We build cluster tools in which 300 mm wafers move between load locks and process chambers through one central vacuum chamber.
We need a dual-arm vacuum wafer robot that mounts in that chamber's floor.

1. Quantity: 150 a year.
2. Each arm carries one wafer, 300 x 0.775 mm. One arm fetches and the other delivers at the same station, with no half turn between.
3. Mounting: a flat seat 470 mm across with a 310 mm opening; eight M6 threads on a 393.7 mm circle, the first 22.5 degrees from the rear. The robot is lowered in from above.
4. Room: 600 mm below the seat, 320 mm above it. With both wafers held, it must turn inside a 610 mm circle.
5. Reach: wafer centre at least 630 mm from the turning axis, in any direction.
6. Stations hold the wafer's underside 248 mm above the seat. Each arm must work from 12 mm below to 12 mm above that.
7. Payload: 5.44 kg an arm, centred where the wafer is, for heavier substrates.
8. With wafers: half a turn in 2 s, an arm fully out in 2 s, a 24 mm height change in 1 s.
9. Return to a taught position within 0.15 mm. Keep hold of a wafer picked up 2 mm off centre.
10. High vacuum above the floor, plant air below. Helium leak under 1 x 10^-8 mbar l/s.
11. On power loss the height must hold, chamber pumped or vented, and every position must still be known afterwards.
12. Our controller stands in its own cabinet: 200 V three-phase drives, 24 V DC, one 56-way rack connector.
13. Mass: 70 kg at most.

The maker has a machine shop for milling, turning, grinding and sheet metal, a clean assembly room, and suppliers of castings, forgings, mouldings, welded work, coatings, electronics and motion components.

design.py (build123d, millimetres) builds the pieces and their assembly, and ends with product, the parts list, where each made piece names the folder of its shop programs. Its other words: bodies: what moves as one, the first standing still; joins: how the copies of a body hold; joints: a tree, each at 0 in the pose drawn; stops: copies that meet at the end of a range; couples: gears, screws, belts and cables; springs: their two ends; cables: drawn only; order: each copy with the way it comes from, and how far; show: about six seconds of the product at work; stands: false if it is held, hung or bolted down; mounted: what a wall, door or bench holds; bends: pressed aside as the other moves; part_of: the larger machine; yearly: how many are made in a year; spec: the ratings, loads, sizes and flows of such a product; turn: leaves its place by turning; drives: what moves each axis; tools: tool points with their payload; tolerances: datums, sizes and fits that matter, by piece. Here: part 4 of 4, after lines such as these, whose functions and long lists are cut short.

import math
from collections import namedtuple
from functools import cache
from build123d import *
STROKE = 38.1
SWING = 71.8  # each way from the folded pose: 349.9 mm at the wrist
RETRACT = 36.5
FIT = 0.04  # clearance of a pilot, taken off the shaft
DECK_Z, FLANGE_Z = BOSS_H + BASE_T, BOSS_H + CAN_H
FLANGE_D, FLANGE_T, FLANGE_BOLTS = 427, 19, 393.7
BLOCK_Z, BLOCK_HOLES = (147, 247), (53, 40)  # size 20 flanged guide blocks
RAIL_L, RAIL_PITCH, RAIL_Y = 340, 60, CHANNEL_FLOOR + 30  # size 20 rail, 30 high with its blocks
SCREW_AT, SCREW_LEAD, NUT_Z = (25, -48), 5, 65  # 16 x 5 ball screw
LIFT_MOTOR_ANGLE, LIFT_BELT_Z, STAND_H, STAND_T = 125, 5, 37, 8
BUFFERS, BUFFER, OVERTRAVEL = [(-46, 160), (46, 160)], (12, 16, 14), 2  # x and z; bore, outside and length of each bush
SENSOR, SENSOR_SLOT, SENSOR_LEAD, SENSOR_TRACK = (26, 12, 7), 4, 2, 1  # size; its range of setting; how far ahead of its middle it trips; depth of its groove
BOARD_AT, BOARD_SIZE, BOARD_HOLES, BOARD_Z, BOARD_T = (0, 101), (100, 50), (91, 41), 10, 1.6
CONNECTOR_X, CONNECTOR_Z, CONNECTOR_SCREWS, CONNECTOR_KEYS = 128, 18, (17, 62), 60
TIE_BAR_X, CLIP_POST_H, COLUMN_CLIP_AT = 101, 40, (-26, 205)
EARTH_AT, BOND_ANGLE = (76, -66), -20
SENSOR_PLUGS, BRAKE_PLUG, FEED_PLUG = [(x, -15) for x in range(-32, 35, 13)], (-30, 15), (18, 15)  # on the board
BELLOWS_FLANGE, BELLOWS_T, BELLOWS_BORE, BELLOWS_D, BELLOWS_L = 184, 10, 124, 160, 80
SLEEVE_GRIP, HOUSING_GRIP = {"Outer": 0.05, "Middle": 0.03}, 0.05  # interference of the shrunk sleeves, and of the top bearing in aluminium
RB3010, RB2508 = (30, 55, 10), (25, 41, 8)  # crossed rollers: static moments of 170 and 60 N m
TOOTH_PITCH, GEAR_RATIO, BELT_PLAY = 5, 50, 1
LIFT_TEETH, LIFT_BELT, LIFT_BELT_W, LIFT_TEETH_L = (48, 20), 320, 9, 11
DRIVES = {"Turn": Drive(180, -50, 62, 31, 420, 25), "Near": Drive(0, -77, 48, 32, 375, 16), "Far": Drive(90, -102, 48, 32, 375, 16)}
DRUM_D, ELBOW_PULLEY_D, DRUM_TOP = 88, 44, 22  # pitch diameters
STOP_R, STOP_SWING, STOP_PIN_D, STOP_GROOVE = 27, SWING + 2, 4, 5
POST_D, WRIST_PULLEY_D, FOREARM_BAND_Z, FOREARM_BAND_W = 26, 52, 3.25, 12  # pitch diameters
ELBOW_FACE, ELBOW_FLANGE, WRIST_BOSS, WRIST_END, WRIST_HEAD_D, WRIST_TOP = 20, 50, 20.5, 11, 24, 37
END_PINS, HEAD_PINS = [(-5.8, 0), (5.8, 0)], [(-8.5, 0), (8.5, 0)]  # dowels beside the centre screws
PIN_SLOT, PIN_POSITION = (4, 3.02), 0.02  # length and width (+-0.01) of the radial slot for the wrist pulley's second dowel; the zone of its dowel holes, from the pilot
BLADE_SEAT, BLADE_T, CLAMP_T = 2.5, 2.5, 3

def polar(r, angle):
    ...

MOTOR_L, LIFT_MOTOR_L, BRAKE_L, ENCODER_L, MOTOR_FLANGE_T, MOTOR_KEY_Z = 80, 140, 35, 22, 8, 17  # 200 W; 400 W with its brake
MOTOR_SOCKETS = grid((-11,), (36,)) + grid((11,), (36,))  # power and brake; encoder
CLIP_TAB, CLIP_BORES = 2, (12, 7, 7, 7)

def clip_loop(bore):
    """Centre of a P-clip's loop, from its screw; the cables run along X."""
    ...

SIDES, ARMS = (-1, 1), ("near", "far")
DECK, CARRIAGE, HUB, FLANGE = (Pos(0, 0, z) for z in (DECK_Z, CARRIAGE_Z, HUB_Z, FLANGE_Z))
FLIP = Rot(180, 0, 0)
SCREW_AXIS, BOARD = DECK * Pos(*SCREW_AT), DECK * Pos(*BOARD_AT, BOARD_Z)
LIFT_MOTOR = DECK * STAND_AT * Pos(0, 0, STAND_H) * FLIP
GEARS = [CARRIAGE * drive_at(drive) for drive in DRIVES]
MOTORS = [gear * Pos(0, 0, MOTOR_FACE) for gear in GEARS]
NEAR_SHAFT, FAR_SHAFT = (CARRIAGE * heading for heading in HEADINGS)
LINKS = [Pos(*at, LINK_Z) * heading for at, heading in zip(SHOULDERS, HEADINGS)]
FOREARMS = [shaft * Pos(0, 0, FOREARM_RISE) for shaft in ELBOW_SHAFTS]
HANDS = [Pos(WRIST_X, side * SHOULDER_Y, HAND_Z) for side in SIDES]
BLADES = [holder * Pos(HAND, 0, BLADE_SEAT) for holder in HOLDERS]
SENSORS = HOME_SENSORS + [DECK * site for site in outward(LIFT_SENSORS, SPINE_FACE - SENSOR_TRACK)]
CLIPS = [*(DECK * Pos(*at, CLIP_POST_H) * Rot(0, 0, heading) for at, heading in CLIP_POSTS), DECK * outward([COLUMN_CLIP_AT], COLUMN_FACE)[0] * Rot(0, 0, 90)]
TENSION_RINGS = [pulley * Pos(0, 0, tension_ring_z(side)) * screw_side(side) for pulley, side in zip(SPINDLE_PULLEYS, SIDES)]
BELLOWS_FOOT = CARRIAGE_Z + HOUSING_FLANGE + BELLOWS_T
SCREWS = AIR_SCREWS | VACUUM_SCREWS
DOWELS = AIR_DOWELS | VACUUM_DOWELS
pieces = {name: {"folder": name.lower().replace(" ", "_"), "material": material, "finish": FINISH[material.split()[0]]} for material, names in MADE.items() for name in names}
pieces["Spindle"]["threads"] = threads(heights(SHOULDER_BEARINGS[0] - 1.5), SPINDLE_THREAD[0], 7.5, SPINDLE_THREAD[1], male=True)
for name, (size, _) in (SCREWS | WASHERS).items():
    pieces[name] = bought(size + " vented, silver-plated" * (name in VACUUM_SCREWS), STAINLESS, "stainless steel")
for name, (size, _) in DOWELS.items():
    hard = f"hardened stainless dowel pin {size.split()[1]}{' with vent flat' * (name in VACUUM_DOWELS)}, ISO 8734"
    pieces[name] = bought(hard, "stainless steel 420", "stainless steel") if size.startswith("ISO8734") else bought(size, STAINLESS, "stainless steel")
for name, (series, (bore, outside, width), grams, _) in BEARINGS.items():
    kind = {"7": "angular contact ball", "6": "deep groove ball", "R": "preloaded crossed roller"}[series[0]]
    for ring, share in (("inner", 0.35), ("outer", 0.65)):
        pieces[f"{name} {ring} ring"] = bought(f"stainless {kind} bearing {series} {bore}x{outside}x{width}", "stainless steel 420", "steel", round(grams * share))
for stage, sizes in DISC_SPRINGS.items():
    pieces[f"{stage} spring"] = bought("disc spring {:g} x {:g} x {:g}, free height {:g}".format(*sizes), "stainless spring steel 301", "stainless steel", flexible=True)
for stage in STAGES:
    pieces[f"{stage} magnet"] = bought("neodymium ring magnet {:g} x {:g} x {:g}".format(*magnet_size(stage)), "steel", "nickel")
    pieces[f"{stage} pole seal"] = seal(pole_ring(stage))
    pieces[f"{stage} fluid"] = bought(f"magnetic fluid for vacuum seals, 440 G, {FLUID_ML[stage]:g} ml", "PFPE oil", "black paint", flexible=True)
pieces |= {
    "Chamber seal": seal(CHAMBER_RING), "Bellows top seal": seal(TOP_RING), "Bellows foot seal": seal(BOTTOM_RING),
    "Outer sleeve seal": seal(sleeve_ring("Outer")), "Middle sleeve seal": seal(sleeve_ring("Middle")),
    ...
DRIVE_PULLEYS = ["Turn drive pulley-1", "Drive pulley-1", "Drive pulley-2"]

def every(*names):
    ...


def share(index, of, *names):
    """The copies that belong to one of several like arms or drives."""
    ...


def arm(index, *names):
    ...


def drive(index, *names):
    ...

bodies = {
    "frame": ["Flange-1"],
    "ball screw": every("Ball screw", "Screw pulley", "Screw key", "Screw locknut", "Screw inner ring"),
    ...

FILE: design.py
for k, name in enumerate(d.lower() for d in DRIVES):
    bodies[f"{name} gear output"] = [DRIVE_PULLEYS[k], *drive(k, "Flexspline", "Pulley flange", "Output screw")]
    bodies[f"{name} rotor"] = drive(k, "Rotor", "Wave generator", "Motor key", "Generator shim", "Generator washer", "Generator screw")
for k, name in enumerate(ARMS):
    bodies[f"{name} link"] = [f"{name.title()} spindle pulley-1", *arm(
        k, "Upper link", "Link lid", "Link lid screw", "Link bands", "Spindle", "Spindle screw", "Stop pin", "Spindle key", "Spindle locknut", "Spindle set screw", "Shoulder inner ring",
        "Spindle spacer", "Tension ring", "Tension screw", "Steady inner ring", "Elbow post", "Elbow post screw", "Elbow post dowel", "Elbow outer ring", "Elbow clamp ring", "Elbow ring screw")]
    bodies[f"{name} forearm"] = arm(
        k, "Forearm", "Forearm lid", "Forearm lid screw", "Forearm bands", "Elbow shaft", "Elbow shaft screw", "Elbow shaft dowel", "Elbow journal", "Elbow inner ring", "Elbow pulley",
        "Elbow pulley screw", "Elbow pulley dowel", "Wrist outer ring", "Clamp ring", "Wrist ring screw")
    bodies[f"{name} hand"] = [*(["Bridge-1", "Wafer-1"], ["Wrist bracket-1"])[k], *arm(
        k, "Wrist shaft", "Wrist inner ring", "Wrist pulley", "Wrist pulley screw", "Wrist pulley dowel", "Hand screw", "Hand dowel", "Blade holder", "Holder screw", "Clamp plate",
        "Blade", "Blade screw", "Wafer pad", "Wafer stop")]


def pressed(copies, into):
    return [[copy, into, "press"] for copy in copies]


joins = [*pressed(every("Spine foot dowel", "Spine top dowel"), "Spine-1"), *pressed(every("Column dowel", "Nut bracket dowel", "Buffer pin"), "Column-1"),
         *([f"Buffer-{k}", f"Buffer pin-{k}", "press"] for k in (1, 2)), ["Tie bar-1", "Connector bracket-1", "press"],
         *pressed(["Hub dowel-1", "Shaft pulley dowel-1"], "Outer shaft-1"), ["Shaft pulley dowel-2", "Middle shaft-1", "press"],
         *([f"{stage} sleeve-1", f"{stage} shaft-1", "press"] for stage in SLEEVE_GRIP), *pressed(every("Far pulley", "Top pulley"), "Inner shaft-1"),  # shrunk on warm
         ["Hub lid dowel-1", "Hub-1", "press"], *pressed(every("Shoulder plate dowel"), "Hub lid-1"),
         *([f"Home flag-{k + 1}", f"{d} pulley-1", "press"] for k, d in enumerate(DRIVES)),
         *(join for k, pulley in enumerate(DRIVE_PULLEYS) for join in pressed(drive(k, "Pulley flange"), pulley)),
         ["Turn top outer ring-1", "Seal housing-1", "press"], *(["Wafer-1", pad, "rests"] for pad in arm(0, "Wafer pad")),
         ["Chamber seal-1", "Flange-1", "press"], ["Bellows foot seal-1", "Bellows foot flange-1", "press"]]  # each stretched on its groove's inner wall until it is squeezed
for k, name in enumerate(ARMS):
    for copies, into in ((("Drum dowel",), "Shoulder drum"), (("Stop pin", "Elbow post dowel"), "Upper link"), (("Elbow pulley dowel", "Elbow journal"), "Elbow shaft"),
                         (("Elbow shaft dowel",), "Forearm"), (("Wrist pulley dowel", "Hand dowel"), "Wrist shaft")):
        joins += pressed(arm(k, *copies), f"{into}-{k + 1}")
    joins += pressed(arm(k, "Steady inner ring"), f"{name.title()} spindle pulley-1")
    joins += [[pad, f"Blade-{k + 1}", "snap"] for pad in arm(k, "Wafer pad", "Wafer stop")]


def hinge(name, parent, child, place, way=1, **more):
    return {"name": name, "type": "hinge", "on": parent, "moves": child, "at": list(place.position), "axis": [0, 0, way], **more}


def belt(follows, driver, ratio, wheels, copy):
    return {"follows": follows, "drive": driver, "ratio": ratio, "between": wheels, "belt": copy}


joints = [{"name": "lift", "type": "slide", "on": "frame", "moves": "carriage", "at": [0, RAIL_Y - 10, DECK_Z + sum(BLOCK_Z) / 2], "axis": [0, 0, 1], "range": [-STROKE / 2, STROKE / 2]},
          hinge("ball screw", "frame", "ball screw", SCREW_AXIS), hinge("lift rotor", "frame", "lift rotor", LIFT_MOTOR),
          hinge("turn", "carriage", "hub", CARRIAGE, range=[-180, 180]),
          hinge("middle shaft", "hub", "middle shaft", CARRIAGE), hinge("inner shaft", "hub", "inner shaft", CARRIAGE, -1)]
couples = [{"follows": "ball screw", "drive": "lift", "ratio": -360 / SCREW_LEAD, "between": ["Ball screw-1", "Ball nut-1"], "unit": True},
           belt("lift rotor", "ball screw", LIFT_TEETH[0] / LIFT_TEETH[1], ["Motor pulley-1", "Screw pulley-1"], "Lift belt-1")]
for k, (name, shaft, loop, way) in enumerate(zip(DRIVES, ("turn", "middle shaft", "inner shaft"), ("Turn belt-1", "Arm belt-1", "Arm belt-2"), (1, 1, -1))):
    output, rotor = f"{name.lower()} gear output", f"{name.lower()} rotor"
    joints += [hinge(output, "carriage", output, GEARS[k], way), hinge(rotor, "carriage", rotor, MOTORS[k], way)]
    couples += [belt(output, shaft, DRIVES[name].teeth / DRIVES[name].pinion, [DRIVE_PULLEYS[k], f"{name} pulley-1"], loop),
                {"follows": rotor, "drive": output, "ratio": -GEAR_RATIO, "between": drive(k, "Wave generator", "Flexspline"), "unit": True}]
for k, (name, side, shaft, wheel) in enumerate(zip(ARMS, SIDES, ("middle shaft", "inner shaft"), ("Middle shaft-1", "Top pulley-1"))):
    shoulder, elbow, wrist = (f"{name} {joint}" for joint in ("shoulder", "elbow", "wrist"))
    joints += [hinge(shoulder, "hub", f"{name} link", LINKS[k], -side, range=[RETRACT - SWING, RETRACT + SWING]),
               hinge(elbow, f"{name} link", f"{name} forearm", FOREARMS[k], -side), hinge(wrist, f"{name} forearm", f"{name} hand", HANDS[k], -side)]
    # The drum and the post stand still while their link swings round them, so elbow and wrist turn against the joint before them.
    couples += [belt(shaft, shoulder, 1, [wheel, f"{name.title()} spindle pulley-1"], f"Hub bands-{k + 1}"),
                belt(elbow, shoulder, -DRUM_D / ELBOW_PULLEY_D, arm(k, "Elbow pulley", "Shoulder drum"), f"Link bands-{k + 1}"),
                belt(wrist, elbow, -POST_D / WRIST_PULLEY_D, arm(k, "Wrist pulley", "Elbow post"), f"Forearm bands-{k + 1}")]

ABOVE, BELOW, FRONT, BEHIND, RIGHT = [0, 0, 1], [0, 0, -1], [0, -1, 0], [0, 1, 0], [1, 0, 0]


def put(copies, way=None, travel=60):
    copies = [copies] if isinstance(copies, str) else copies
    return {"put": copies, **({"from": list(way), "travel": travel} if way else {})}


def group(name, *steps):
    return {"group": name, "steps": list(steps)}


def wind(copy):
    """Bands are wound on and pinned."""
    return {"put": [copy], "in_place": "wound"}  # the endless belts are laid slack over their pulleys, and tensioned in the drive's slots


def stretched(copy):
    return {"put": [copy], "in_place": "opened"}  # an O-ring is stretched over its shaft or pole


def bearing(name, number, way, travel=60):
    return put([f"{name} inner ring-{number}", f"{name} outer ring-{number}"], way, travel)


def facing(place):
    """The way from which a screw at that place comes."""
    return [round(v, 4) for v in place.z_axis.direction]


def one_by_one(name, numbers, travel=30):
    return [put(f"{name}-{n}", facing((SCREWS | DOWELS)[name][1][n - 1]), travel) for n in numbers]


def along_x(place):
    return [round(v, 4) for v in place.x_axis.direction]


def along_y(place):
    return [round(v, 4) for v in place.y_axis.direction]


def seal_steps(stage):
    """Round a shaft that is already in place; each pole gets its dose of fluid from below, and the magnet draws it under the teeth."""
    steps = []
    for n, then in ((2, "magnet"), (1, "spacer")):
        steps += [group(f"{stage} pole {n}", put(f"{stage} pole-{n}"), stretched(f"{stage} pole seal-{n}")), put(f"@{stage} pole {n}", BELOW, 120),
                  {"put": [f"{stage} fluid-{n}"], "in_place": "poured"}, put(f"{stage} {then}-1", BELOW, 120)]
    return steps


def drive_steps(k, name):
    gear, (lower, upper) = drive(k, "Gear housing", "Flexspline"), drive(k, "Pulley flange")
    return [group(f"{name} motor", put(drive(k, "Motor", "Rotor")), put(drive(k, "Generator shim"), ABOVE, 30), put(drive(k, "Motor key"), along_x(MOTORS[k]), 20),
                  *(put(drive(k, piece), ABOVE, 30) for piece in ("Wave generator", "Generator washer", "Generator screw"))),
            group(f"{name} drive pulley", put(DRIVE_PULLEYS[k]), put(lower, BELOW, 10), put(upper, ABOVE, 10)),
            group(f"{name} drive", put(drive(k, "Drive plate")), put(gear, BELOW), put(drive(k, "Motor adapter"), BELOW), put(drive(k, "Gear screw"), BELOW),
                  put(f"@{name} motor", BELOW), put(share(k, 4, "Motor screw"), BELOW, 120), put(f"@{name} drive pulley", ABOVE), put(drive(k, "Output screw"), ABOVE),
                  put(every(f"{name} post"), ABOVE)),
            put(f"@{name} drive", along_x(MOTORS[k]), 120), put(drive(k, "Post washer"), ABOVE, 20), put(every(f"{name} post screw"), ABOVE, 140), wind(("Turn belt-1", "Arm belt-1", "Arm belt-2")[k])]


def arm_steps(k, name):
    """Each arm is built upside down, from the forearm to the shoulder plate. On the hub, with its pulley borne at both ends, its hub bands are drawn taut from outside."""
    # The forearm's bands are pinned to the post while it is drawn back, before the journal shuts it in
    # The turnbuckles are set last, on the finished arm, with each lid unscrewed and swung aside
    first, second, key_way = 2 * k + 1, 2 * k + 2, along_y(TENSION_RINGS[k])
    return [group(f"{name} forearm", put(arm(k, "Forearm")), bearing("Wrist", k + 1, BELOW), put(arm(k, "Clamp ring"), BELOW),
                  put(arm(k, "Wrist ring screw"), BELOW), put(arm(k, "Wrist shaft"), ABOVE), put(arm(k, "Wrist pulley dowel"), BELOW), put(arm(k, "Hand dowel"), ABOVE),
                  put(arm(k, "Wrist pulley"), BELOW), put(arm(k, "Wrist pulley screw"), BELOW), put(arm(k, "Elbow shaft dowel"), BELOW), put(arm(k, "Elbow shaft"), BELOW, 80),
                  put(arm(k, "Elbow shaft screw"), BELOW, 80), put(arm(k, "Elbow post"), BELOW, 80), wind(f"Forearm bands-{k + 1}"), put(arm(k, "Elbow journal"), BELOW),
                  put(arm(k, "Forearm lid"), BELOW), put(arm(k, "Forearm lid screw"), BELOW)),
            group(f"{name} drum", put(arm(k, "Shoulder drum")), put(arm(k, "Drum dowel"), BELOW), bearing("Shoulder", second, BELOW), put(arm(k, "Shoulder spacer", "Spindle spacer"), BELOW),
                  bearing("Shoulder", first, BELOW)),
            group(f"{name} arm", put(arm(k, "Upper link")), put(arm(k, "Elbow post dowel"), ABOVE), put(f"@{name} forearm", ABOVE), put(arm(k, "Elbow post screw"), BELOW),
                  bearing("Elbow", k + 1, BELOW), put(arm(k, "Elbow clamp ring"), BELOW), put(arm(k, "Elbow ring screw"), BELOW),
                  put(arm(k, "Elbow pulley dowel"), BELOW), put(arm(k, "Elbow pulley"), BELOW), put(arm(k, "Elbow pulley screw"), BELOW),
                  put(arm(k, "Stop pin"), BELOW), put(arm(k, "Spindle"), BELOW), put(arm(k, "Spindle screw"), BELOW, 120), put(f"@{name} drum", BELOW, 120),
                  put(arm(k, "Spindle locknut"), BELOW, 90), wind(f"Link bands-{k + 1}"), put(arm(k, "Link lid"), BELOW, 90), put(arm(k, "Link lid screw"), BELOW),
                  put(arm(k, "Shoulder plate"), BELOW, 90), put(arm(k, "Drum screw"), BELOW, 90), put(arm(k, "Spindle key"), along_x(LINKS[k]), 20)),
            put(f"@{name} arm", ABOVE, 100), put(arm(k, "Shoulder plate screw"), ABOVE, 80), put(arm(k, "Spindle set screw"), key_way, 120), put(arm(k, "Tension screw"), key_way, 120)]


def pulley_steps(k, name):
    """The bearing is pressed on by its inner ring, and then slides into the hub."""
    return [group(f"{name} spindle pulley", put(f"{name.title()} spindle pulley-1"), bearing("Steady", k + 1, BELOW, 20), put(arm(k, "Tension ring"), ABOVE)),
            put(f"@{name} spindle pulley", ABOVE, 100)]


def blade_steps(k, name):
    return [group(f"{name} blade", put(arm(k, "Blade")), put(arm(k, "Wafer pad", "Wafer stop"), ABOVE, 10), put(arm(k, "Blade holder"), ABOVE, 20),
                  put(arm(k, "Clamp plate"), BELOW, 20), put(arm(k, "Blade screw"), ABOVE, 20))]


order = [
    put("Base-1"), group("bearing housing", put("Bearing housing-1"), bearing("Screw", 1, BELOW, 25), bearing("Screw", 2, BELOW, 20)), put("@bearing housing", BELOW, 22),
    put(every("Housing screw"), BELOW, 17),  # left loose until the guide blocks are tight, and tightened with the carriage at the foot of its stroke
    put("Screw pulley-1", ABOVE),
    group("ball screw", put(every("Ball screw", "Ball nut")), put("Screw key-1", [1, 0, 0], 20), put("Nut bracket-1", ABOVE, 80), put(every("Nut screw"), BELOW)),
    put("@ball screw", ABOVE), put("Screw locknut-1", BELOW, 16), put("Bearing cap-1", BELOW, 20), put(every("Cap screw"), BELOW, 14),
    put("Motor stand-1", ABOVE), put(every("Stand washer"), ABOVE), put(every("Stand screw"), ABOVE),
    group("lift motor", put(every("Lift motor", "Lift rotor")), put("Motor key-4", along_x(LIFT_MOTOR), 20), put("Motor pulley-1", BELOW), *one_by_one("Pulley set screw", [1])),
    put("@lift motor", ABOVE), put(share(3, 4, "Motor screw"), ABOVE, 180), wind("Lift belt-1"),
    put(every("Board spacer"), ABOVE), put("Board-1", ABOVE), put(every("Board screw"), ABOVE),
    group("connector bracket", put("Connector bracket-1"), put("Tie bar-1", BEHIND, 70)), put("@connector bracket", ABOVE), put(every("Bracket screw"), ABOVE),
    put(every("Clip post"), ABOVE), put(["Motor cable clip-1", "Sensor cable clip-1", "Sensor cable clip-2"], ABOVE), put(every("Clip post screw"), ABOVE),
    put("Connector-1", [1, 0, 0]), put(every("Connector screw"), [1, 0, 0]), put("Earth washer-1", ABOVE), put("Earth lug-1", ABOVE), put("Earth screw-1", ABOVE),

    group("middle shaft", put("Middle shaft-1"), stretched("Middle sleeve seal-1"), put("Middle sleeve-1", BELOW, 80), put("Shaft pulley dowel-2", BELOW),
          bearing("Inner shaft", 1, ABOVE), put("Inner shaft-1", ABOVE, 330), *seal_steps("Inner"), bearing("Inner shaft", 2, BELOW), put("Inner shaft key-2", along_x(FAR_SHAFT), 20)),
    group("outer shaft", put("Outer shaft-1"), stretched("Outer sleeve seal-1"), put("Outer sleeve-1", BELOW, 80), put("Shaft pulley dowel-1", BELOW), put("Hub dowel-1", ABOVE),
          bearing("Middle top", 1, ABOVE), put("@middle shaft", ABOVE, 280), *seal_steps("Middle"), bearing("Middle foot", 1, BELOW, 80)),
    group("seal cartridge", put("Seal housing-1"), bearing("Turn top", 1, ABOVE), put("@outer shaft", ABOVE, 260), *seal_steps("Outer"), bearing("Turn foot", 1, BELOW, 90)),
    group("sensor bar", put("Sensor bar-1"), put([f"Sensor-{n}" for n in (1, 2, 3)], BEHIND, 30), put([f"Sensor screw-{n}" for n in (1, 2, 3)], BEHIND, 30)),
    *(group(f"{name} pulley", put(f"{name} pulley-1"), *one_by_one("Home flag", [k + 1])) for k, name in enumerate(DRIVES)),
    group("bellows", put(every("Bellows foot flange", "Bellows", "Bellows top flange")), put("Bellows foot seal-1", BELOW, 20), put("Bellows top seal-1", ABOVE, 20)),
    group("carriage", put("Column-1"), put("Rail-1", FRONT, 40), put(every("Rail screw"), FRONT, 40), put("Guide block-2", BELOW, 260), put("Guide block-1", BELOW, 160),
          put(every("Buffer pin"), FRONT), put(every("Buffer"), FRONT), put("Lift flag-1", FRONT), put("Flag screw-1", FRONT),
          put(every("Column dowel"), ABOVE), put("Carriage plate-1", ABOVE), put(every("Column screw"), ABOVE), put("@seal cartridge", ABOVE, 120),
          put("@bellows", ABOVE, 220), put(every("Bellows foot screw"), BELOW, 80),
          put("Outer shim-1", BELOW, 100), put("@Turn pulley", BELOW, 100), put(every("Turn pulley screw"), BELOW, 80),
          put("Middle shim-1", BELOW, 80), put("Middle spring-1", BELOW, 80), put("@Near pulley", BELOW, 80), put(every("Near pulley screw"), BELOW),
          put("Inner shim-1", BELOW), put("Inner spring-1", BELOW), put("Inner shaft key-1", along_x(FAR_SHAFT), 20), put("@Far pulley", BELOW), put("Inner shaft washer-1", BELOW),
          put("Inner shaft screw-1", BELOW), put("@sensor bar", BELOW, 260), put(every("Sensor bar screw"), FRONT), put("Sensor cable clip-3", BEHIND), put("Column clip screw-1", BEHIND),
          *(step for k, name in enumerate(DRIVES) for step in drive_steps(k, name))),
    put("@carriage", ABOVE, 200),
    put(every("Nut bracket dowel"), FRONT), put(every("Nut bracket screw"), FRONT),
    group("spine", put("Spine-1"), put(every("Spine top dowel"), ABOVE), put([f"Sensor-{n}" for n in (4, 5, 6)], BEHIND, 30), put([f"Sensor screw-{n}" for n in (4, 5, 6)], BEHIND, 30)),
    put("@spine", FRONT), put(every("Spine foot dowel"), BELOW, 26), put(every("Spine foot screw"), BELOW, 27), put(every("Block screw"), FRONT),
    put("Rear post-1", BEHIND), put(every("Post foot screw"), BELOW, 26),
    group("flange", put("Flange-1"), put("Chamber seal-1", BELOW, 20)), put("@flange", ABOVE, 140), put(every("Bellows top screw"), ABOVE, 100),
    *({"put": [copy], "path": [[0, 0, -27], list(Vector(place.position.X, place.position.Y).normalized() * 30)]} for copy, place in zip(every("Flange screw"), SCREWS["Flange screw"][1])),

    put("Hub-1", ABOVE, 80), put(every("Hub screw"), ABOVE, 100), put("Hub lid dowel-1", ABOVE),
    *pulley_steps(0, "near"), *pulley_steps(1, "far"),
    wind("Hub bands-1"), put("Top pulley-1", ABOVE, 80), put("Inner shaft washer-2", ABOVE), put("Inner shaft screw-2", ABOVE), wind("Hub bands-2"),
    put("Hub lid-1", ABOVE), put(every("Hub lid screw"), ABOVE), put(every("Shoulder plate dowel"), ABOVE),
    *arm_steps(0, "near"), *arm_steps(1, "far"),
    put("Wrist bracket-1", ABOVE), put("Hand screw-2", ABOVE), *blade_steps(1, "far"), put("@far blade", ABOVE), put(arm(1, "Holder screw"), ABOVE),
    *blade_steps(0, "near"), group("upper hand", put("Bridge-1"), put("@near blade", BELOW, 50), put(arm(0, "Holder screw"), BELOW)), put("@upper hand", ABOVE), put("Hand screw-1", ABOVE),
    put("Right cover-1", [*polar(1, 15), 0], 100), put("Left cover-1", [*polar(1, 165), 0], 100),
    *(put([f"Cover screw-{4 * row + n}" for n in (1, 2, 3, 4)], facing(SCREWS["Cover screw"][1][4 * row]), 20) for row in range(4)),
    put("Wafer-1", ABOVE, 20),
]


def lead(d, finish, *stops):
    return {"d": d, "finish": finish, "through": [[body, [round(v, 2) for v in at], [round(v, 3) for v in way]] for body, at, way in stops]}


def motor_end(body, motor, length, socket):
    return body, (motor * Pos(*MOTOR_SOCKETS[socket], 8 - length)).position, facing(motor * FLIP)


def sensor_end(body, number):
    return body, (SENSORS[number] * Pos(20, 0, SENSOR[2] / 2)).position, along_x(SENSORS[number])


def connector_end(column, row):
    """Over or under the tie bar, and into the connector."""
    return [("frame", (x, 9 * column, DECK_Z + CONNECTOR_Z + 6.5 * row), RIGHT) for x in (TIE_BAR_X, CONNECTOR_X - 14)]


def clipped(body, number, offset):
    """Through a P-clip, so far from the middle of its loop."""
    clip = CLIPS[number] * Pos(clip_loop(CLIP_BORES[number])) * Pos(0, *offset)
    return [(body, (clip * Pos(x, 0, 0)).position, along_x(clip)) for x in (-5, 5)]


def board_end(plug):
    return "frame", (BOARD * Pos(*plug, BOARD_T + 7)).position, BELOW


# The controller stands in a cabinet of its own and reaches the robot through Connector-1. Its stop button, or a loss of mains, first ramps the axes down
# under power (stop category 1, on the amplifiers' capacitors), then opens two contacts in the brake's supply, and cuts the 200 V 0.1 s later, when the brake
# has closed; an amplifier that trips shorts its motor's windings, which holds the lift to half a millimetre. The absolute encoders keep every axis's place
# through a loss of power, so an arm retracts before the hub turns; the home sensors only check and set their zeros, with the arms retracted.
# Each amplifier's thermal model trips it before its motor overheats. All of the wiring lies on the air side, under the carriage
#   200 V, three-phase, from one amplifier each, by the 6 mm cables (4 x 0.5 mm2): the lift motor, limited to 2.8 A; the turn, near and far motors, 1.6 A and 4.8 A at peak
#   5 V, 0.15 A each, from the same amplifiers: the four encoders, by the 5 mm cables
#   24 V, 0.1 A, from the controller: Board-1, by the feed cable, which also carries the brake's supply and the six sensors' signals
#   24 V, 0.3 A, through the stop's two contacts and the board's fuse: the lift's brake, by the 4 mm cable; a 33 V suppressor lets it close within 20 ms
#   24 V, 10 mA each, from the board's plugs: three home sensors on the carriage, and the lift's home and limit sensors on the spine, by the 3 mm cables
#   earth: from the connector to the lug on the base, whose toothed washer bites through the anodising, and to each motor by its cable's fourth core
# Every cable to the connector is tied to the tie bar; the ties are not drawn
cables = []
for n, (d, finish) in enumerate(((6, "#d8641e plastic"), (5, "#2a6a3a plastic"))):
    apart, socket, over = 9 * n, motor_end("frame", LIFT_MOTOR, LIFT_MOTOR_L, n), Vector(polar(1, 55 * n - 50))
    cables += [
        lead(d, finish, socket, ("frame", socket[1] + over * 22 + (0, 0, 22), over), ("frame", socket[1] + over * 44, BELOW), ("frame", (60, 1.5 * apart - 9, 105), BELOW), *connector_end(n - 1, -1)),
        lead(d, finish, motor_end("carriage", MOTORS[0], MOTOR_L, n), ("carriage", (-85 - apart, -48, 185), BELOW), ("frame", (-96 - apart, 5, 100), BEHIND),
             *clipped("frame", 0, (6 * n - 2.8, 0)), ("frame", (15, 62 + apart, 92), RIGHT), ("frame", (62 + apart / 2, 35 + apart, 66), (0.4, -0.9, -0.3)), *connector_end(1 + n, -1)),
        lead(d, finish, motor_end("carriage", MOTORS[1], MOTOR_L, n), ("carriage", (78 + 2 * apart, 36, 195), BELOW), ("frame", (85 + 2 * apart, -10, 158), FRONT),
             ("frame", (66 + apart, -40 + apart, 112), BELOW), *connector_end(n - 2, 1)),
        lead(d, finish, motor_end("carriage", MOTORS[2], MOTOR_L, n), ("carriage", (10, 90 + 2 * apart, 147), RIGHT), ("frame", (68, 40 + 2 * apart, 115), (0, -0.6, -0.8)), *connector_end(n, 1))]
for n in range(3):
    x, y, bundle = -40.5 + 3 * n, sensor_end("carriage", n)[1].Y, polar(1.8, 120 * n - 30)
    plug, far_plug = board_end(SENSOR_PLUGS[2 - n]), board_end(SENSOR_PLUGS[3 + n])
    cables += [lead(3, "grey plastic", sensor_end("carriage", n), ("carriage", (x, y, SENSORS[n].position.Z - 20), BELOW),
                    ("carriage", (-35.5 - 2.5 * bundle[0], -68 + 2 * bundle[1], 295), BELOW), *clipped("carriage", 3, bundle),
                    ("frame", (-80 - bundle[0], -72 + 2 * bundle[1], 150 + 2 * bundle[0]), (-0.8, 0.2, -0.6)), ("frame", (-120 + 2 * bundle[1], 15, 105 + 2 * bundle[0]), BEHIND),
                    *clipped("frame", 1, (-bundle[1], bundle[0])), ("frame", (plug[1].X - 22, 91 - 2 * bundle[1], 94 - 4 * n), RIGHT), plug),
               lead(3, "grey plastic", sensor_end("frame", n + 3), ("frame", (104 + 4 * n, -86, SENSORS[n + 3].position.Z - 24), BELOW), *clipped("frame", 2, bundle),
                    ("frame", (120 - bundle[0], 25, 100 + bundle[1]), BEHIND), ("frame", (far_plug[1].X + 36, 92, 112 - 4 * n), (-1, 0, 0)), far_plug)]
cables += [lead(4, "black rubber", ("frame", (LIFT_MOTOR * Pos(0, 30, BRAKE_L / 2 - LIFT_MOTOR_L)).position, (*polar(1, LIFT_MOTOR_ANGLE - 90), 0)), ("frame", (28, 56, 140), BELOW),
                ("frame", (-5, 108, 108), (-0.8, 0.6, 0)), board_end(BRAKE_PLUG)),
           lead(6, "grey plastic", (*board_end(FEED_PLUG)[:2], ABOVE), ("frame", (45, 108, 88), (0.8, -0.6, 0)), ("frame", (76, 50, 78), FRONT), *connector_end(2, 1)),
           lead(2.5, "#9ab520 plastic", ("frame", (EARTH_AT[0], EARTH_AT[1] + 4.5, DECK_Z + 1.5), BEHIND), *connector_end(-2, -1))]


def from_pilot(seat_z, pilot_d, pins, pin_z):
    """Dowel holes at the wrist, placed from the face that clamps the bearing and from the pilot."""
    return {"datums": [[0, RB2508[0] / 2 + 1, seat_z], [0, pilot_d / 2, WRIST_END + 3]], "features": [{"at": [*at, pin_z], "position": PIN_POSITION} for at in pins]}


REACHED = RETRACT + SWING
product = {
    "name": "Dual-arm vacuum wafer robot",
    "yearly": 150,
    "pieces": pieces,
    "bodies": bodies,
    "joins": joins,
    "joints": joints,
    "stops": [*({"joint": "lift", "at": way * (STROKE / 2 + OVERTRAVEL), "between": ["Buffer-1", "Spine-1"]} for way in (-1, 1)),
              *({"joint": f"{name} shoulder", "at": RETRACT + way * STOP_SWING, "between": arm(k, "Stop pin", "Shoulder drum")} for k, name in enumerate(ARMS) for way in (-1, 1))],
    "couples": couples,
    "bends": [arm(k, "Hub bands", "Tension ring") for k in range(2)],  # each ring winds its band on and off as it turns
    "springs": [{"copy": "Bellows-1", "from": ["carriage", [0, 0, BELLOWS_FOOT]], "to": ["frame", [0, 0, BELLOWS_FOOT + BELLOWS_L]]}],  # a vacuum wall
    # Lift: 1.27 N m x 2.4 through a lead of 5 at 90% is 3.4 kN; under vacuum the air pushes the carriage up with 1.4 kN more than its weight, which takes 36% of the motor's torque.
    # Turn: the gear's 16 N m x 2. Arms: x 1.5. The amplifiers limit lift and arms, and every peak: the belts then pull 1010 and 520 N, and their teeth in mesh bear 1060 and 680.
    "drives": [{"joint": "lift", "by": ["Lift motor-1", "Lift rotor-1"], "rated": 2500, "peak": 3000, "speed": 50, "brake": True},
               {"joint": "turn", "by": drive(0, "Motor", "Rotor"), "rated": 30, "peak": 50, "speed": 150},
               *({"joint": f"{name} shoulder", "by": drive(k + 1, "Motor", "Rotor"), "rated": 15, "peak": 20, "speed": 90, "with": "turn"} for k, name in enumerate(ARMS))],
    # The payload is that of an arm, on its holder, with its centre where the wafer's is; the thin blades drawn are rated for one wafer each
    "tools": [{"on": f"Blade holder-{k + 1}", "at": list((blade * Pos(0, 0, BLADE_T)).position), "payload_kg": 5.44} for k, blade in enumerate(BLADES)],
    "tolerances": {"Wrist shaft": from_pilot(WRIST_BOSS + RB2508[2], RB2508[0] - FIT, HEAD_PINS, WRIST_END + 3),
                   "Wrist pulley": from_pilot(WRIST_BOSS, RB2508[0], HEAD_PINS[:1], WRIST_END - 2)},
    "cables": cables,
    "order": order,
    "show": [{"move": {"lift": -15, "turn": -40}, "seconds": 0.8}, {"move": {"far shoulder": REACHED}, "seconds": 1.3}, {"move": {"lift": 15}, "seconds": 0.6},
             {"move": {"far shoulder": 0}, "seconds": 1.3}, {"move": {"turn": 70}, "seconds": 1}, {"move": {"near shoulder": REACHED}, "seconds": 1.3},
             {"move": {"lift": -15}, "seconds": 0.6}, {"move": {"near shoulder": 0}, "seconds": 1.3}, {"move": {"turn": 0, "lift": 0}, "seconds": 0.8}],
    "stands": False,
    "mounted": ["Flange-1"],
    "part_of": "vacuum transfer chamber of a cluster tool",
    "spec": {"grams": 55000, "size": [None, None, 806], "mates": [["Flange-1", f"PCD {FLANGE_BOLTS}"]]},
}
